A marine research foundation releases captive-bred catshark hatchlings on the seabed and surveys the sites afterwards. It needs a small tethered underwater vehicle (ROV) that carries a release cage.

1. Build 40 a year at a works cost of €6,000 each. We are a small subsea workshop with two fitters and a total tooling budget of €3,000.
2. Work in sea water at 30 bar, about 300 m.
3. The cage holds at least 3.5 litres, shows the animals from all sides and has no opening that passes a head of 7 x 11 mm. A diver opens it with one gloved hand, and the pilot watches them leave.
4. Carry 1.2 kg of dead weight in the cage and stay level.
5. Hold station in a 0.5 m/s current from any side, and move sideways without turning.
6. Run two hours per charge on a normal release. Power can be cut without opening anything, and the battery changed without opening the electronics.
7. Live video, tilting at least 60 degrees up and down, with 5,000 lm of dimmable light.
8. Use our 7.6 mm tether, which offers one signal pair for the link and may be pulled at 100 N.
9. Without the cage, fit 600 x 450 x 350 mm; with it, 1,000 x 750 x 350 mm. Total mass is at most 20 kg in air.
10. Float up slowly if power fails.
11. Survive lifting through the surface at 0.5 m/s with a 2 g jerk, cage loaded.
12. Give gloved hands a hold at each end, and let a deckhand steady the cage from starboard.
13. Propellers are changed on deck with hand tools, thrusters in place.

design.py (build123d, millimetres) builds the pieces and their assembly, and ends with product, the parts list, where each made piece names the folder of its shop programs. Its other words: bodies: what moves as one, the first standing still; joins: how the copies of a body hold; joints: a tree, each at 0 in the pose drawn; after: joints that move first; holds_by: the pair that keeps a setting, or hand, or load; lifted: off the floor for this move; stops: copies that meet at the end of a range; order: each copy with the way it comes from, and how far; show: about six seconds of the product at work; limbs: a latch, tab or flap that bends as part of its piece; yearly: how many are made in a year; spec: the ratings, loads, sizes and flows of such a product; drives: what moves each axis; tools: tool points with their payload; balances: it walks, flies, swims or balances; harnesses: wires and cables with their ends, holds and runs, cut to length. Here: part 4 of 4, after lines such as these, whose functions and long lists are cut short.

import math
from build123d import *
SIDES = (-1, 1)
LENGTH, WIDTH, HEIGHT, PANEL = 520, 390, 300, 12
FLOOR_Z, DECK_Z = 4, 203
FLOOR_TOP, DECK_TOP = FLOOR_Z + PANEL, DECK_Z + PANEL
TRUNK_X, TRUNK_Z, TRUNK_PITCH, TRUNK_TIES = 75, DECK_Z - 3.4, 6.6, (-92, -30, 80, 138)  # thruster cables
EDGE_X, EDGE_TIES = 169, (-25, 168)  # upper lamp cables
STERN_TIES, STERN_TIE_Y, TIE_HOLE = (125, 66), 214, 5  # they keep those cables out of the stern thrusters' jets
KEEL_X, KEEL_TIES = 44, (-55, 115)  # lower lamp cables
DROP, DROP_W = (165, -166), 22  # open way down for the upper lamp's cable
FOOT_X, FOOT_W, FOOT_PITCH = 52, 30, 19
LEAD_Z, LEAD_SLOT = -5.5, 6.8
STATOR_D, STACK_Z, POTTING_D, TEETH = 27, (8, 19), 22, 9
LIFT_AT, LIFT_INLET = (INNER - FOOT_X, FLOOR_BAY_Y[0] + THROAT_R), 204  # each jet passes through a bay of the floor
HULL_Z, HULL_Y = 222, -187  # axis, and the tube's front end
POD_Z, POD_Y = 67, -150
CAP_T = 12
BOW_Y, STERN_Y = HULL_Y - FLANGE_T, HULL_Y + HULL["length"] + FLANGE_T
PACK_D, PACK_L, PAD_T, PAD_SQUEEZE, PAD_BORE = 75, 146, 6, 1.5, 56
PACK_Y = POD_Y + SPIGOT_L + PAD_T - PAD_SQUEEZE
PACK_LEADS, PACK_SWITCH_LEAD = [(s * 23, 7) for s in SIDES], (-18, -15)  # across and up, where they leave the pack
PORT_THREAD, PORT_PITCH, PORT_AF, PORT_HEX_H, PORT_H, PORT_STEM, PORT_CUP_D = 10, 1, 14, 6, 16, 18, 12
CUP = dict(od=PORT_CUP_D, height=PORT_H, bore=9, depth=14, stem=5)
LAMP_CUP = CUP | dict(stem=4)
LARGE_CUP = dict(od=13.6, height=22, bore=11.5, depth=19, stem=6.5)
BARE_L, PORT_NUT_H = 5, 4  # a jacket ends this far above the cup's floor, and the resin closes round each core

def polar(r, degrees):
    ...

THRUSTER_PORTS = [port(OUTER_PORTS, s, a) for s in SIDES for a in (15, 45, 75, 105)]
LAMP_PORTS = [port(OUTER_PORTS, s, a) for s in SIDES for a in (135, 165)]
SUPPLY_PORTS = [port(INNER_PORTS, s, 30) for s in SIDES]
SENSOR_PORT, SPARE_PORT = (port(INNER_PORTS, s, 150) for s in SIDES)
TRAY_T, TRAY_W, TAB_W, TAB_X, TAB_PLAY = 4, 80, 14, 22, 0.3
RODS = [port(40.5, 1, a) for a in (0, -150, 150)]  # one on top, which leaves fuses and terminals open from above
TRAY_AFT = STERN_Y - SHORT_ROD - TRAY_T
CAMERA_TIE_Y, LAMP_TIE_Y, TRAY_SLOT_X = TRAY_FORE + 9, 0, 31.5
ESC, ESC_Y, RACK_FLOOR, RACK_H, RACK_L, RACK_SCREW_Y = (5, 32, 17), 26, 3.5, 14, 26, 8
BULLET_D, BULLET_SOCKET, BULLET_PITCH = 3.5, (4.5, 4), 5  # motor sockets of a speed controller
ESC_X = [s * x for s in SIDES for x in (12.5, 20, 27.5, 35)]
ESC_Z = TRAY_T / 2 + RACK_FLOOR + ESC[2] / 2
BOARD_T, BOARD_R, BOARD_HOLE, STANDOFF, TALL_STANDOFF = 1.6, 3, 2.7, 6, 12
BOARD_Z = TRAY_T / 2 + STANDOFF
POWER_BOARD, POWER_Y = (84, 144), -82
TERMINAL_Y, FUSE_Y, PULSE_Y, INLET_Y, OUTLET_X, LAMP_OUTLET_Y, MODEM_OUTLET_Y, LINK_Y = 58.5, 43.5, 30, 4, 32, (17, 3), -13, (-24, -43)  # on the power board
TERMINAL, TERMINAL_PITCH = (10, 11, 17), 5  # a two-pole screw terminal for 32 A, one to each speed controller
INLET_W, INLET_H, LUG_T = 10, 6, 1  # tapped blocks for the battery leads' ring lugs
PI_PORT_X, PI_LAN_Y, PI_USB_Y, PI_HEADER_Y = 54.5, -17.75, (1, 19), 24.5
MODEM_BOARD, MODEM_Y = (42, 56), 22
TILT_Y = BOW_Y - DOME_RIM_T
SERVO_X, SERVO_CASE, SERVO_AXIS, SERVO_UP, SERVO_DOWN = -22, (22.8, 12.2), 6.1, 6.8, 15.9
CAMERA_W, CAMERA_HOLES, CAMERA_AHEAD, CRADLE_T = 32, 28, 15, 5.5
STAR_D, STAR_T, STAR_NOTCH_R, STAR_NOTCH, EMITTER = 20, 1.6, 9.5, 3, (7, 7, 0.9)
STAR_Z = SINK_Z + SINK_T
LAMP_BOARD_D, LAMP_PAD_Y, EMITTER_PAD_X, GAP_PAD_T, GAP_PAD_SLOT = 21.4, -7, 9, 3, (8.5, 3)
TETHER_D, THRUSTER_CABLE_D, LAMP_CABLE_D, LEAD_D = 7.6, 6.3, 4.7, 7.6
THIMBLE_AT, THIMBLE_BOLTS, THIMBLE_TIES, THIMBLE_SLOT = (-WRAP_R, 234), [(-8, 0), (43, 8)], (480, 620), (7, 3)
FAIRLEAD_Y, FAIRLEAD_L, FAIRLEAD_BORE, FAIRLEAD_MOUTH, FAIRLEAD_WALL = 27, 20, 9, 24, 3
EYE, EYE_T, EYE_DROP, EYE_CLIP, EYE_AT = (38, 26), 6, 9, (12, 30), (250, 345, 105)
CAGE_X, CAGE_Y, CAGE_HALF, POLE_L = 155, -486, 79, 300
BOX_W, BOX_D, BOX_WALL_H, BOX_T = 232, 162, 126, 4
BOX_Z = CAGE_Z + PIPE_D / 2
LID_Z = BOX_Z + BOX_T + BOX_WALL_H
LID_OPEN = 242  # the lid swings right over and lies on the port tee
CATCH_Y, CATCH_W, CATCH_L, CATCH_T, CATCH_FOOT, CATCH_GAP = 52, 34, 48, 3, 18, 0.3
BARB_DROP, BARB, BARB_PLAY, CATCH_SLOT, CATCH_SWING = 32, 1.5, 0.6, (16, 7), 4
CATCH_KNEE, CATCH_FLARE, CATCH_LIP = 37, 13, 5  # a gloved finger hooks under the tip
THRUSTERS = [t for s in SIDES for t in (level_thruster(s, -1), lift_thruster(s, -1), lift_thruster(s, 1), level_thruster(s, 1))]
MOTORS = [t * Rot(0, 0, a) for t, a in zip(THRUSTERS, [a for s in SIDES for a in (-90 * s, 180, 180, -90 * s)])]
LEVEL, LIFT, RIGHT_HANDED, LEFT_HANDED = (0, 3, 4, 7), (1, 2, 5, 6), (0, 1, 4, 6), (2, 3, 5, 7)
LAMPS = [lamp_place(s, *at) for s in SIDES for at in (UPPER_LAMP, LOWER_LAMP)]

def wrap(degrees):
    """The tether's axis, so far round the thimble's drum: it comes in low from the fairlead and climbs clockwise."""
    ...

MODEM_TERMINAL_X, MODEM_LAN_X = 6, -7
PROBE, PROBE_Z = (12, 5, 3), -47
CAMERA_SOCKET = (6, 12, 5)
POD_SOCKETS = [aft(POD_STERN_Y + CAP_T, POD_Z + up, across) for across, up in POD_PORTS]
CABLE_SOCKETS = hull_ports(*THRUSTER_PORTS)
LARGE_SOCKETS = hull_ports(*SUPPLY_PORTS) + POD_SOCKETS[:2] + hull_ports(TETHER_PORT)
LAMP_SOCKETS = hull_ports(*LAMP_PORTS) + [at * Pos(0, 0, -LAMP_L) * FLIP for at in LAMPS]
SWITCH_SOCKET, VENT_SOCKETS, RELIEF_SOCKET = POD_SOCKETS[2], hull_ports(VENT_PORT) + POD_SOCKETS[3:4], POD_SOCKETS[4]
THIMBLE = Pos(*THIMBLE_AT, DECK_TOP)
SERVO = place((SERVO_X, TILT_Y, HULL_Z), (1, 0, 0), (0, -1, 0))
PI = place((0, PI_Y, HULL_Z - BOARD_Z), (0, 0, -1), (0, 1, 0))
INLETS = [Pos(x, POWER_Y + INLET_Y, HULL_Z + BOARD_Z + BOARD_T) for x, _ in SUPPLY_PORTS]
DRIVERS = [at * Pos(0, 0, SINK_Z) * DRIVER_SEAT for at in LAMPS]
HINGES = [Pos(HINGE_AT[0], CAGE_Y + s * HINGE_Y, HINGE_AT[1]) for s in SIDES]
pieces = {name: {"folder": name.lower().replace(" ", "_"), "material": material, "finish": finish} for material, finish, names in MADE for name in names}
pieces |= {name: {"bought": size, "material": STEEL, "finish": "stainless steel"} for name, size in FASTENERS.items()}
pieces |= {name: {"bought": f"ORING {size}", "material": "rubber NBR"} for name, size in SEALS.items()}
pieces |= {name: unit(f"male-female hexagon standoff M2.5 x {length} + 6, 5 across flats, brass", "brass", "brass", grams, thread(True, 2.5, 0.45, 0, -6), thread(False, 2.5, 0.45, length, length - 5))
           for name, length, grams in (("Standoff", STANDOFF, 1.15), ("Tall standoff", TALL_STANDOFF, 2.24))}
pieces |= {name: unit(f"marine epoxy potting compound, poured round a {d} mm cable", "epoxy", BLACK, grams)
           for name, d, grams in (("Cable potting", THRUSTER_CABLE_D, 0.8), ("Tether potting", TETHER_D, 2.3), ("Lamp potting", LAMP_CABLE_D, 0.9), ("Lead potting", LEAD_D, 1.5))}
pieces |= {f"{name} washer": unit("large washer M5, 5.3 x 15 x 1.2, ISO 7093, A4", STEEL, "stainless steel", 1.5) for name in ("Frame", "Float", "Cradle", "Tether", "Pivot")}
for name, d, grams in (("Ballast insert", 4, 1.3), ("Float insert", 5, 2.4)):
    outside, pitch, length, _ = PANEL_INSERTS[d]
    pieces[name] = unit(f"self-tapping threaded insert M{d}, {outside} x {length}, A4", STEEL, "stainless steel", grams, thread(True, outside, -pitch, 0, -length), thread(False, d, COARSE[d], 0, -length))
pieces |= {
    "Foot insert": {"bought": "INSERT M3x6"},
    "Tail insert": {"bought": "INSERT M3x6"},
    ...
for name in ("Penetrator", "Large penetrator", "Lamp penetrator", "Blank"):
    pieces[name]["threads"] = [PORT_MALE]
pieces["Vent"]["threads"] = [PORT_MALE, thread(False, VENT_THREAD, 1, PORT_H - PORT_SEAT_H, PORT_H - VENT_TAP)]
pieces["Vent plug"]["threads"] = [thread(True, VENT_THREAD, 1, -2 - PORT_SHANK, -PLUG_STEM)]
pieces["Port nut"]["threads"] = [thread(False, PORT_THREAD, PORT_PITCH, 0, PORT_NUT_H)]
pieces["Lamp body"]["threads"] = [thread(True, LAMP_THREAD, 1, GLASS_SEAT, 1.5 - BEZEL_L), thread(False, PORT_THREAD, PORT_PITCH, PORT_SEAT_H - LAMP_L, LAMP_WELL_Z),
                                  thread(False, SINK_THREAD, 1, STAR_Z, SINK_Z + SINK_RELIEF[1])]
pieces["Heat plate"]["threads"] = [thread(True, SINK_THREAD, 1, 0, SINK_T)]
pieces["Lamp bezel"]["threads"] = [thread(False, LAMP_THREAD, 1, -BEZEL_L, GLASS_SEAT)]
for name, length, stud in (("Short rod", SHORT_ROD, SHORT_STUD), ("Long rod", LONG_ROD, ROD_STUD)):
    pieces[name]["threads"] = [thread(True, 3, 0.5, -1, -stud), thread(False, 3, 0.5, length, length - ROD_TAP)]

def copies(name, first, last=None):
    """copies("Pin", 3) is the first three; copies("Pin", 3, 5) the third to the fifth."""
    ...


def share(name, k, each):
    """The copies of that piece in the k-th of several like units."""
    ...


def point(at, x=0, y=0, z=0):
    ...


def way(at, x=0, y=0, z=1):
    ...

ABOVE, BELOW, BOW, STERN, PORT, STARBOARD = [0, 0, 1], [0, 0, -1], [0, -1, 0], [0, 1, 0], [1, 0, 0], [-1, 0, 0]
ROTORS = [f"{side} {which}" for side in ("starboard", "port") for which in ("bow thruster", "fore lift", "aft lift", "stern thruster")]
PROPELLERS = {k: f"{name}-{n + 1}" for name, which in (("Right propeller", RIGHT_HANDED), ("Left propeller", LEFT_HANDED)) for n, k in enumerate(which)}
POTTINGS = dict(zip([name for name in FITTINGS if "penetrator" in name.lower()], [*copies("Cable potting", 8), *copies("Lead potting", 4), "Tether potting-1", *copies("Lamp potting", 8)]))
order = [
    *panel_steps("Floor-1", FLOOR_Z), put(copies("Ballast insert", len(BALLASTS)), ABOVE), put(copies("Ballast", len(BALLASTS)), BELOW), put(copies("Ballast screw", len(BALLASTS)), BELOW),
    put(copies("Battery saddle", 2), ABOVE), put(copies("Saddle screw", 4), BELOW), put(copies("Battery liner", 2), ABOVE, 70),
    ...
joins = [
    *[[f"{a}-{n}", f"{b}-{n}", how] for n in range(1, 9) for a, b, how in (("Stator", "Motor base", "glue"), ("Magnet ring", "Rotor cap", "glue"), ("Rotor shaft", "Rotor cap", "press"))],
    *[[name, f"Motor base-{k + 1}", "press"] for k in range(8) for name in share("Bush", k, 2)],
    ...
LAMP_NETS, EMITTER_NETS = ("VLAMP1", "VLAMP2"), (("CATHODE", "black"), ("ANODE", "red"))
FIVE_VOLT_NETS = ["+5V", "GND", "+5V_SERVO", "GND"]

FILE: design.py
SIGNAL_NETS = [*(f"PWM{8 - k}" for k in range(8)), "GND", "DIM", "VOLTS", "AMPS"]
SENSOR_NETS, SERVO_NETS = ["+3V3", "SCL", "SDA", "GND"], ["GND", "+5V_SERVO", "TILT"]

# Rails
#   VBAT, VBUS   battery, 14.8 V, 45 A without end (the autopilot's limit), 60 A fuse in the pack; XT90, AWG8 and ring lugs to the power board's J9, J10
#   VESC1 to 8   from VBUS, 11 A each and 24 A at full throttle, 30 A plug-in blade fuses: AWG14 silicone to the speed controllers from the screw terminals J1 to J8
#   VLAMP1, 2    from VBUS, 2 A each, 3 A fuses: two lamps a side on J11 to J14, dimmed by DIM: 20 kHz from the computer, which each lamp smooths to a steady current
#   VLOGIC       from VBUS, 1 A, 3 A fuse: the tether modem on J15, and both converters
#   +5V          3 A converter, 1.5 A: autopilot, and through its header the computer and the USB camera
#   +5V_SERVO    3 A converter, 0.8 A stalled: the tilt servo on the autopilot's J6
#   +3V3         regulator on the autopilot: its sensors, the depth sensor on J4 and the leak probe on J5
# Each thruster (11 A rated, 24 A peak) plugs into a 30 A sensorless controller, which has its pulses from the power board's J18 to J25.
# There is no brake or encoder: disarming, or losing the tether link, takes away all pulses.
# The main switch on the battery housing opens the pack's protection FETs, which leaves even the pack's own plug dead.
# If the computer hangs, a timer on the autopilot misses its heartbeat and takes the pulses away within half a second.
PHASES = (("A", "blue"), ("B", "white"), ("C", "green"))
MOUTH_Y, TIP_Y = STERN_Y + CAP_T + PORT_H, STERN_Y + CAP_T - PORT_STEM
WITH_CORE, WITH_HULL = {"after": "@core"}, {"after": "@hull"}
GRIPPED = 3  # from a cup's mouth down to where the resin holds the jacket


def hull(x, y, up):
    return [x, y, HULL_Z + up]


def jacket_end(cup):
    return cup["height"] - cup["depth"] + BARE_L


def potted(cup):
    """From the hold on the jacket to the jacket's end."""
    return cup["height"] - GRIPPED - jacket_end(cup)


def potted_in(name, at, cup):
    return {"by": POTTINGS[name], "at": point(at, z=cup["height"] - GRIPPED), "along": way(at), "after": POTTINGS[name]}


def stripped_at(name, at, cup):
    return {"on": name, "by": "strip", "at": point(at, z=jacket_end(cup)), "along": way(at), "after": name}


def tie(name, x, y, z, along=STERN):
    return {"tie": name, "at": [x, y, z], "along": along}


def u_turn(start, end, y=MOUTH_Y + 8):
    """Points on a half circle aft of y, from one place (x, z) to another."""
    points = []
    for angle in range(0, 181, 45):
        back, out = polar(1, angle)
        x, z = ((a + b + (a - b) * back) / 2 for a, b in zip(start, end))
        points.append([x, y + math.dist(start, end) / 2 * out, z])
    return points


def thruster_harness(k):
    """From the stator to its penetrator; the cores, etched so that the resin bonds, go on to the controller."""
    s, j, (x, up) = SIDES[k // 4], k % 4, THRUSTER_PORTS[k]
    level, lane, mouth, port_name = DECK_Z - FOOT_X, s * (TRUNK_X + (j - 1) * TRUNK_PITCH), (x, HULL_Z + up), f"Penetrator-{k + 1}"
    ties = {f"tie{n}": tie("Deck-1", lane, y + 2.7 * (j - 1), TRUNK_Z) | WITH_HULL for n, y in enumerate(TRUNK_TIES) if y > THRUSTERS[k].position.Y + 1}
    home = u_turn((lane, TRUNK_Z), mouth)
    outside = [
        [150, [s * 54, -175, level], [s * 45, -160, level + 2], [s * 52, -135, level + 21], [s * 64, -112, level + 44], "tie0", 63, "tie1", 112, "tie2", 59, "tie3", 168, *home],
        [94, [s * 88, 9 - LIFT_AT[1], TRUNK_Z - 2], "tie1", 112, "tie2", 59, "tie3", 143, *home],
        [75, [s * 92, 6 + LIFT_AT[1], TRUNK_Z - 2], "tie3", 124, *home],
        [212, [s * 89, 131, level], [s * 70, 127, level], [s * 54, 138, level], *u_turn((s * 50, level), mouth)],
    ][j]
    return {
        "name": ROTORS[k].capitalize(), "after": f"Stator-{k + 1}",
        "ends": {"motor": {"on": f"Stator-{k + 1}", "by": "lead", "at": point(MOTORS[k], POTTING_D / 2, 0, LEAD_Z), "out": way(MOTORS[k], 1, 0, 0)},
                 "strip": stripped_at(port_name, CABLE_SOCKETS[k], CUP),
                 "esc": socket(f"Speed controller-{k + 1}", "bullet", hull(ESC_X[k], ESC_Y + ESC[1] / 2 + BULLET_SOCKET[1], ESC_Z), STERN, ABOVE, pitch=BULLET_PITCH)},
        "holds": ties | {"port": potted_in(port_name, CABLE_SOCKETS[k], CUP)},
        "runs": [["motor", *outside, "port", potted(CUP), "strip", (95, 92, 92, 98)[j], "esc"]],
        "cables": [{"kind": "3x1.3 PUR cable", "d": THRUSTER_CABLE_D, "from": "motor", "to": "strip", "cores": [[f"M{k + 1}{phase}", str(n), str(n), colour, 11] for n, (phase, colour) in enumerate(PHASES, 1)]}],
        "wires": [[f"M{k + 1}{phase}", f"strip.{n}", f"esc.{n}", f"AWG16 PTFE {colour}", 11] for n, (phase, colour) in enumerate(PHASES, 1)],
    }


def lamp_harness(k, name):
    s, n, (x, up) = SIDES[k // 2], k + 1, LAMP_PORTS[k]
    if k % 2:
        z = FLOOR_TOP + LAMP_CABLE_D / 2 + 0.2
        ties = [tie("Floor-1", s * KEEL_X, y, z) | WITH_HULL for y in KEEL_TIES]
        outside = [202, [s * 148, -158, 52], [s * 110, -132, 42], [s * 66, -108, 32], [s * 47, -80, 21], "tie0", 180, "tie1", 250, [s * 48, 150, 26], [s * 54, 170, 70], [s * 28, 176, 150], hull(x, 168, up - 6)]
    else:
        z = DECK_Z - LAMP_CABLE_D / 2 - 0.2
        ties = [tie("Deck-1", s * EDGE_X, y, z) for y in EDGE_TIES] + [tie("Deck-1", s * across, STERN_TIE_Y, z, PORT) for across in STERN_TIES]
        ties = [hold | {"after": f"Pivot screw-{n}"} for hold in ties]
        outside = [243, [s * 159, -171, 264], [s * DROP[0], DROP[1], 240], [s * DROP[0], DROP[1], DECK_Z + 2], [s * 168, -150, 186], [s * 174, -122, 192], [s * 175, -LIFT_AT[1], 198], "tie0",
                   196, [s * 175, LIFT_AT[1], 199], "tie1", 74, [s * 156, 201, z], "tie2", 61, "tie3", 105, [s * 36, 202, z], [s * 25, 172, 198]]
    pad_y = POWER_Y + LAMP_OUTLET_Y[k % 2]
    tray = tie("Tray-1", *hull(s * (38.4, 35)[k % 2], LAMP_TIE_Y + (-2, 2)[k % 2], -TRAY_T / 2 - 1.8)) | WITH_CORE
    inside = [149, hull(s * (31, 24)[k % 2], 62, (-18, -24)[k % 2]), "tray", (105, 125)[k % 2], hull(s * (42, 37)[k % 2], pad_y + 30, -7), hull(s * 46, pad_y + 12, 0), hull(s * 43, pad_y + 2, 20), hull(s * 36, pad_y, 28)]
    cores = [(LAMP_NETS[k // 2], "VLAMP", "red", 1), ("GND", "GND", "black", 1), ("DIM", "DIM", "yellow", 0.01)]
    gland, port_name = f"Lamp penetrator-{n + 4}", f"Lamp penetrator-{n}"
    return {
        "name": name, "after": gland,
        "ends": {"lamp": {"board": f"Lamp board-{n}", "ref": "J1", "out": way(DRIVERS[k]), "after": f"Lamp board-{n}"}, "outer": stripped_at(gland, LAMP_SOCKETS[k + 4], LAMP_CUP),
                 "inner": stripped_at(port_name, LAMP_SOCKETS[k], LAMP_CUP), "outlet": power(11 + k) | {"keyed": "all four lamp outlets are alike", "fitted_in_place": True} | WITH_CORE},
        "holds": {"gland": potted_in(gland, LAMP_SOCKETS[k + 4], LAMP_CUP), **{f"tie{n}": hold for n, hold in enumerate(ties)}, "port": potted_in(port_name, LAMP_SOCKETS[k], LAMP_CUP), "tray": tray},
        "runs": [["lamp", 50, "outer", potted(LAMP_CUP), "gland", *outside, "port", potted(LAMP_CUP), "inner", *inside, "outlet"]],
        "cables": [{"kind": "3x0.34 PUR cable", "d": LAMP_CABLE_D, "from": "outer", "to": "inner", "cores": [[net, str(pin), str(pin), colour, amps] for pin, (net, _, colour, amps) in enumerate(cores, 1)]}],
        "wires": [wire for pin, (net, there, colour, amps) in enumerate(cores, 1) for wire in (
            [net, f"inner.{pin}", f"outlet.{pin}", f"AWG22 {colour}", amps], [net if net == there else f"{net}>{there}", f"outer.{pin}", f"lamp.{pin}", f"AWG22 {colour}", amps])],
    }


def lead(name, a, b, via, wires, cover=None, holds=None, after="@core"):
    """One run between two ends; wires are (net, pin, pin, size, amps)."""
    run = ["a", *via, "b"]
    return {"name": name, "after": after, "ends": {"a": a, "b": b}, "holds": holds or {}, "runs": [{"via": run, "cover": cover} if cover else run],
            "wires": [[net, f"a.{p}", f"b.{q}", size, amps] for net, p, q, size, amps in wires]}


def straight(nets, size, colours, amps):
    return [(net, pin, pin, f"{size} {colour}", amps) for pin, (net, colour) in enumerate(zip(nets, colours.split()), 1)]


def power(n):
    return {"board": "Power board-1", "ref": f"J{n}"}


def autopilot(n):
    return {"board": "Autopilot board-1", "ref": f"J{n}"}


def socket(name, kind, at, out, row=PORT, **more):
    return {"on": name, "by": kind, "at": at, "out": out, "row": row, **more}


def emitter_lead(k, j):
    """From the driver, through the heat plate and a notch of the star, to the star's pad."""
    (net, colour), driver = EMITTER_NETS[j], {"board": f"Lamp board-{k + 1}", "ref": f"J{j + 2}", "out": way(LAMPS[k])}
    star = socket(f"LED star-{k + 1}", "solder", point(LAMPS[k], SIDES[j] * EMITTER_PAD_X, 0, STAR_Z + STAR_T), way(LAMPS[k], z=-1))
    return lead(f"Lamp {k + 1} {net.lower()}", driver, star, [11], [(net, 1, 1, f"AWG24 PTFE {colour}", 1)], after=f"LED star-{k + 1}")


def controller_lead(k):
    start = socket(f"Speed controller-{k + 1}", "lead", hull(ESC_X[k], ESC_Y - ESC[1] / 2, ESC_Z), BOW, ABOVE, pitch=TERMINAL_PITCH)
    return lead(f"Controller {k + 1}", start, power(k + 1) | {"out": STERN}, [(25, 24, 23.5, 23.5)[k % 4]], straight(["GND", f"VESC{k + 1}"], "AWG14 silicone", "black red", 11), after=f"Speed controller-{k + 1}")


def pulse_lead(k):
    """Over the terminals and fuses."""
    x, over = ESC_X[k], BOARD_Z + BOARD_T + TERMINAL[2] + 3
    start = socket(f"Speed controller-{k + 1}", "lead", hull(x, ESC_Y - ESC[1] / 2, ESC_Z + ESC[2] / 2 - 2), BOW, pitch=1.1)
    return lead(f"Pulses {k + 1}", start, power(18 + k) | {"keyed": "each lies straight ahead of its controller"}, [80, *(hull(x, POWER_Y + y, over) for y in (TERMINAL_Y + TERMINAL[1], FUSE_Y, PULSE_Y + 4))],
                straight([f"PWM{k + 1}", "GND"], "AWG28 silicone", "white black", 0.01), "twisted", after=f"Speed controller-{k + 1}")


def pod(x, y, up):
    return [x, y, POD_Z + up]


PACK_END = PACK_Y + PACK_L
PACK_PLUG, SWITCH_PLUG = pod(0, 68, 16), pod(-22, 76, -14)  # where the two halves of each meet
FEEDS = (("GND", "black"), ("VBAT", "red"))
FEED_PORTS = [(f"{name}{j}", f"Large penetrator-{first + j + 1}", LARGE_SOCKETS[first + j]) for j in (0, 1) for name, first in (("hull", 0), ("pod", 2))]
WITH_REAR_CAP = {"after": "@battery rear"}
# In the sea each lead wears a PUR jacket. In each cup its strands are bared and filled with solder, so that the resin seals on solid metal
battery_harness = {
    "name": "Battery leads", "after": "Vent plug-2",
    "ends": {"plug": {"by": "XT90", "at": PACK_PLUG, "out": STERN, "row": PORT, "mates": "Pack leads.plug", "fitted_in_place": True} | WITH_REAR_CAP,
             **{f"pole{j}": socket(f"Inlet terminal-{j + 1}", "ring M4", point(at, z=INLET_H), STERN, ABOVE, after=f"Inlet screw-{j + 1}", mm2=10) for j, at in enumerate(INLETS)},
             **{f"{key}_end": stripped_at(name, at, LARGE_CUP) for key, name, at in FEED_PORTS}},
    "holds": {key: potted_in(name, at, LARGE_CUP) for key, name, at in FEED_PORTS} | {f"rod{j}": tie("Long rod-1", *hull(s * 4, ESC_Y + s * 6, RODS[0][1] - 4.2)) | WITH_CORE for j, s in enumerate(SIDES)},
    "runs": [["plug", 53, point(POD_SOCKETS[j], z=-PORT_STEM - 2), f"pod{j}_end", potted(LARGE_CUP), f"pod{j}", 240, [x, 178, 90], [x, 198, 120], [x, 198, 205], hull(x, 177, up - 4), f"hull{j}", potted(LARGE_CUP), f"hull{j}_end",
              (125, 113)[j], hull(x, TIP_Y - 8, up), f"rod{j}", (92, 104)[j], *(hull(x / 2, POWER_Y + y, 32) for y in (TERMINAL_Y, FUSE_Y)), f"pole{j}"] for j, (x, up) in enumerate(SUPPLY_PORTS)],
    "cables": [{"kind": "1x8.4 silicone PUR cable", "d": LEAD_D, "from": f"pod{j}_end", "to": f"hull{j}_end", "cores": [[net, "1", "1", colour, 45]]} for j, (net, colour) in enumerate(FEEDS)],
    "wires": [[net, a, b, f"AWG8 silicone {colour}", 45] for j, (net, colour) in enumerate(FEEDS) for a, b in ((f"plug.{j + 1}", f"pod{j}_end.1"), (f"hull{j}_end.1", f"pole{j}.1"))],
}
# The pack's own leads lie folded in the sleeve. As the rear cap comes off they draw out, and the plug stands clear of the tube.
pack_harness = {
    "name": "Pack leads", "after": "Battery-1",
    "ends": {"plug": {"by": "XT90", "at": PACK_PLUG, "out": BOW, "row": PORT, "mates": "Battery leads.plug"} | WITH_REAR_CAP,
             **{f"cells{j}": socket("Battery-1", "lead", pod(x, PACK_END, up), STERN) for j, (x, up) in enumerate(PACK_LEADS)}},
    "runs": [[f"cells{j}", 155, *(pod(s * x, y, up) for x, y, up in ((23, 62, 7), (15, 78, -7), (6, 62, -20), (5, 48, -20), (5, 33, -2), (5, 48, 17))), "plug"] for j, s in enumerate(SIDES)],
    "wires": [[net, f"cells{j}.1", f"plug.{j + 1}", f"AWG8 silicone {colour}", 45] for j, (net, colour) in enumerate(FEEDS)],
}
SWITCH_WIRES = straight(["PACK_ON", "PACK_RETURN"], "AWG24 silicone", "white grey", 0.01)
switch_harnesses = [
    lead("Switch lead", socket("Main switch-1", "lead", point(SWITCH_SOCKET, z=-PORT_STEM), BOW, pitch=1.8),
         {"by": "JST SM 2", "at": SWITCH_PLUG, "out": STERN, "row": ABOVE, "mates": "Pack switch lead.b", "fitted_in_place": True} | WITH_REAR_CAP, [27], SWITCH_WIRES, after="Main switch-1"),
    lead("Pack switch lead", socket("Battery-1", "lead", pod(PACK_SWITCH_LEAD[0], PACK_END, PACK_SWITCH_LEAD[1]), STERN, pitch=1.8),
         {"by": "JST SM 2", "at": SWITCH_PLUG, "out": BOW, "row": ABOVE, "mates": "Switch lead.b"} | WITH_REAR_CAP,
         [160, *(pod(*at) for at in ((-16, 45, -24), (-17, 62, -25), (-23, 66, -20), (-29, 58, -11), (-30, 38, -7), (-24, 32, -5), (-21, 42, -9), (-22, 60, -13)))], SWITCH_WIRES, "twisted", after="Battery-1"),
]
MODEM_FACE, MODEM_FORE, MODEM_AFT = -BOARD_Z - BOARD_T, MODEM_Y - MODEM_BOARD[1] / 2, MODEM_Y + MODEM_BOARD[1] / 2
TETHER_PAIR = (("LINE_A", "blue"), ("LINE_B", "white"))


def wound(low, high):
    """Points down the thimble's drum, between two angles of the wrap."""
    return [point(THIMBLE * wrap(a)) for a in range(high - 30, low, -30)]


# The tether goes on to the surface, and only the pair in use is wired
tether_harness = {
    "name": "Tether", "after": "Large penetrator-5",
    "ends": {"modem": socket("Tether modem-1", "screw", hull(MODEM_TERMINAL_X, MODEM_AFT, MODEM_FACE - 4), STERN, pitch=3.5) | WITH_CORE,
             "strip": stripped_at("Large penetrator-5", LARGE_SOCKETS[4], LARGE_CUP),
             "surface": {"by": "open", "at": [720, 345, 188], "out": [-0.99, 0, -0.14]}},
    "holds": {"port": potted_in("Large penetrator-5", LARGE_SOCKETS[4], LARGE_CUP),
              **{f"tie{n}": {"tie": "Tether thimble-1", "at": point(THIMBLE * wrap(a)), "along": way(wrap(a), 0, 1, 0)} | WITH_HULL for n, a in enumerate(THIMBLE_TIES)},
              "eye": {"by": "Tether eye-1", "at": list(EYE_AT), "along": PORT, "after": "Tether eye-1"}},
    "runs": [{"via": ["modem", 91, hull(10, 70, -12), "strip"], "cover": "twisted"},
             ["strip", potted(LARGE_CUP), "port", 200, [24, 190, 220], [42, 218, 226], [42, 248, 236], [15, 263, 243], "tie1", 74, *wound(*THIMBLE_TIES), "tie0",
              590, *wound(-1, THIMBLE_TIES[0]), point(THIMBLE * wrap(0), y=FAIRLEAD_Y + FAIRLEAD_L / 2), [22, 312, 214], [90, 340, 172], [170, 345, 124], "eye",
              481, [350, 345, 108], [520, 345, 146], "surface"]],
    "cables": [{"kind": "yellow 8x0.14 tether cable", "d": TETHER_D, "from": "strip", "to": "surface", "cores": [[net, str(n), str(n), colour, 0.05] for n, (net, colour) in enumerate(TETHER_PAIR, 1)]}],
    "wires": [[net, f"strip.{n}", f"modem.{n}", f"AWG26 {colour}", 0.05] for n, (net, colour) in enumerate(TETHER_PAIR, 1)],
}
FIVE_VOLT_Y, SIGNAL_Y = (POWER_Y + y for y in LINK_Y)
# Each outside cable comes with its thruster, lamp or battery cap, and is potted in its penetrator before that goes into the hull's cap. Nothing is soldered in the hull.
harnesses = [
    *[thruster_harness(k) for k in range(8)],
    *[lamp_harness(k, name) for k, name in enumerate(("Starboard upper lamp", "Starboard lower lamp", "Port upper lamp", "Port lower lamp"))],
    *[emitter_lead(k, j) for k in range(4) for j in (0, 1)],
    *[make(k) for k in range(8) for make in (controller_lead, pulse_lead)], battery_harness, pack_harness, *switch_harnesses, tether_harness,
    lead("Five volt link", power(16), autopilot(2), [80, *(hull(x, FIVE_VOLT_Y, up) for x, up in ((-37, 25), (-46, 10), (-45, -10), (-38, -24)))], straight(FIVE_VOLT_NETS, "AWG24", "red black orange black", 1.5)),
    lead("Signal link", power(17), autopilot(3), [80, *(hull(x, SIGNAL_Y, up) for x, up in ((-37, 24), (-46, 10), (-45, -10), (-38, -24)))],
         straight(SIGNAL_NETS, "AWG28", "white " * 8 + "black yellow green blue", 0.01)),
    lead("Modem supply", power(15), socket("Tether modem-1", "screw", hull(MODEM_TERMINAL_X, MODEM_FORE, MODEM_FACE - 4), BOW, pitch=3.5),
         [140, hull(37, -94, 26), hull(46, -91, 8), hull(41, -82, -6), hull(28, -50, -6), hull(12, -30, -8)], straight(["VLOGIC", "GND"], "AWG22", "red black", 0.2)),
    lead("Ethernet", socket("Computer-1", "RJ45", point(PI, PI_PORT_X, PI_LAN_Y, BOARD_T + 7), STERN), socket("Tether modem-1", "JST GH 4", hull(MODEM_LAN_X, MODEM_FORE, MODEM_FACE - 2.2), BOW), [45, hull(-14, -26, -24)],
         [(net, pin, n, f"AWG26 {colour}", 0.02) for n, (net, pin, colour) in enumerate((("TX+", 1, "white"), ("TX-", 2, "orange"), ("RX+", 3, "white"), ("RX-", 6, "green")), 1)], "twisted"),
    lead("Camera cable", socket("Computer-1", "USB-A", point(PI, PI_PORT_X, PI_USB_Y[1], BOARD_T + 12), STERN),
         socket("Camera-1", "JST PH 4", hull(CAMERA_SOCKET[0], TILT_Y - CAMERA_AHEAD + CAMERA_SOCKET[2] / 2, 0), PORT, ABOVE),
         [145, hull(27, -32, -20), hull(35, -45, -18), hull(36, -120, -8), "tie", 76, hull(35, -160, -9), hull(27, -185, -6), hull(27, -203, 0)], straight(["USB_5V", "D-", "D+", "GND"], "AWG28 silicone", "red white green black", 0.25), "twisted",
         {"tie": tie("Tray-1", *hull(37, CAMERA_TIE_Y, -TRAY_T / 2 - 1.3))}),
    lead("Servo lead", socket("Servo case-1", "lead", point(SERVO, SERVO_AXIS, 0, 4 - SERVO_DOWN), BOW, ABOVE, pitch=1.1), autopilot(6),
         [75, hull(-32, -213, -7), hull(-29, -203, -16), hull(-20, -185, -23)], straight(SERVO_NETS, "AWG28", "brown red orange", 0.5), "twisted"),
    lead("Depth sensor lead", socket("Depth sensor-1", "lead", hull(SENSOR_PORT[0], TIP_Y, SENSOR_PORT[1]), BOW, pitch=1.1), autopilot(4),
         [120, hull(-9, 62, -26), "tie", 105, hull(-10, -45, -37), hull(-7, -85, -39)], straight(SENSOR_NETS, "AWG28", "red green white black", 0.01), "sleeve", {"tie": tie("Long rod-2", *hull(RODS[1][0] + 4.2, 0, RODS[1][1]))}),
    lead("Leak probe lead", socket("Leak probe-1", "lead", hull(0, TRAY_AFT + TRAY_T + PROBE[2] / 2, PROBE_Z + PROBE[1] / 2), ABOVE, pitch=1.1), autopilot(5),
         [80, hull(2, 60, -37), "tie", 105, hull(9, -45, -38), hull(6, -85, -39)], straight(["+3V3", "PROBE"], "AWG28", "red black", 0.01), "twisted", {"tie": tie("Long rod-3", *hull(RODS[2][0] - 3.6, 0, RODS[2][1]))}),
]

CATCH_ROOT = [-BOX_W / 2 - CATCH_GAP - CATCH_T / 2, CAGE_Y + CATCH_Y, LID_Z + BOX_T - 1]


def spin(which, turns):
    return {ROTORS[k]: 360 * turns * (1 if k in LEFT_HANDED else -1) for k in which}


product = {
    "name": "Observation ROV with shark release cage",
    "yearly": 40,
    "pieces": pieces,
    "bodies": {
        "frame": [],
        **{name: [f"{part}-{k + 1}" for part in ("Magnet ring", "Rotor cap", "Rotor shaft", "Shaft collar", "Collar screw")] + [PROPELLERS[k], *share("Propeller screw", k, 2)] for k, name in enumerate(ROTORS)},
        "camera": ["Servo output-1", "Camera cradle-1", "Camera-1", "Servo horn-1", "Horn screw-1", "Spline screw-1", *copies("Camera screw", 4)],
        "lid": ["Box lid-1", "Lid catch-1", *copies("Catch screw", 2), *copies("Catch nut", 2), *copies("Hinge lid leaf", 2)],
    },
    "joins": joins,
    "joints": [
        *[{"name": name, "type": "hinge", "on": "frame", "moves": name, "at": point(at), "axis": way(at)} for name, at in zip(ROTORS, MOTORS)],
        {"name": "tilt", "type": "hinge", "on": "frame", "moves": "camera", "at": [0, TILT_Y, HULL_Z], "axis": PORT, "range": [-90, 90]},
        {"name": "lid", "type": "hinge", "on": "frame", "moves": "lid", "at": point(HINGES[0]), "axis": STERN, "range": [0, LID_OPEN], "after": {"catch": CATCH_SWING}, "holds_by": "hand", "lifted": True},  # opened afloat
    ],
    "limbs": [{"name": "catch", "of": "Lid catch-1", "box": [[-2 * CATCH_FLARE, -CATCH_W, -CATCH_L - 1], [BARB + 1, CATCH_W, -1]], "at": CATCH_ROOT, "axis": STERN, "range": [0, CATCH_SWING]}],
    "stops": [{"joint": "lid", "at": 0, "between": ["Box lid-1", "Catch wall-1"]}, {"joint": "lid", "at": LID_OPEN, "between": ["Box lid-1", "Tee-2"]}],
    "drives": [
        *[{"joint": name, "by": [f"Stator-{k + 1}", f"Magnet ring-{k + 1}"], "rated": 0.22, "peak": 0.5, "speed": 21000} for k, name in enumerate(ROTORS)],
        {"joint": "tilt", "by": ["Servo case-1", "Servo output-1"], "rated": 0.06, "peak": 0.18, "speed": 300},
    ],
    "tools": [{"on": "Box floor-1", "at": [0, CAGE_Y, BOX_Z + BOX_T], "payload_kg": 1.2}],  # an estimate; as dead weight it asks 19 N of each fore lift thruster
    "balances": True,  # it swims; surge, sway, heave, yaw, roll and pitch have no joints, and come from the eight rotors
    "order": order,
    "harnesses": harnesses,
    "show": [
        {"move": spin(LIFT, 3), "seconds": 1.2, "steady": True},
        {"light": True, "seconds": 0.4},
        {"move": spin(LEVEL, 4) | {"tilt": -60}, "seconds": 1.5, "steady": True},
        {"move": spin(LIFT, 5) | {"tilt": 35, "catch": CATCH_SWING}, "seconds": 1},
        {"move": spin(LIFT, 8) | spin(LEVEL, 6) | {"lid": LID_OPEN}, "seconds": 1.5},
        {"move": spin(LEVEL, 3) | {"tilt": 0, "catch": 0}, "seconds": 1},
    ],
    # 16 kg for the vehicle, and an estimate of 2.4 kg for the cage
    "spec": {"grams": 18400, "size": [None, None, HEIGHT], "volts": 14.8, "watts": 130, "run_hours": 2, "ip": 68},
}
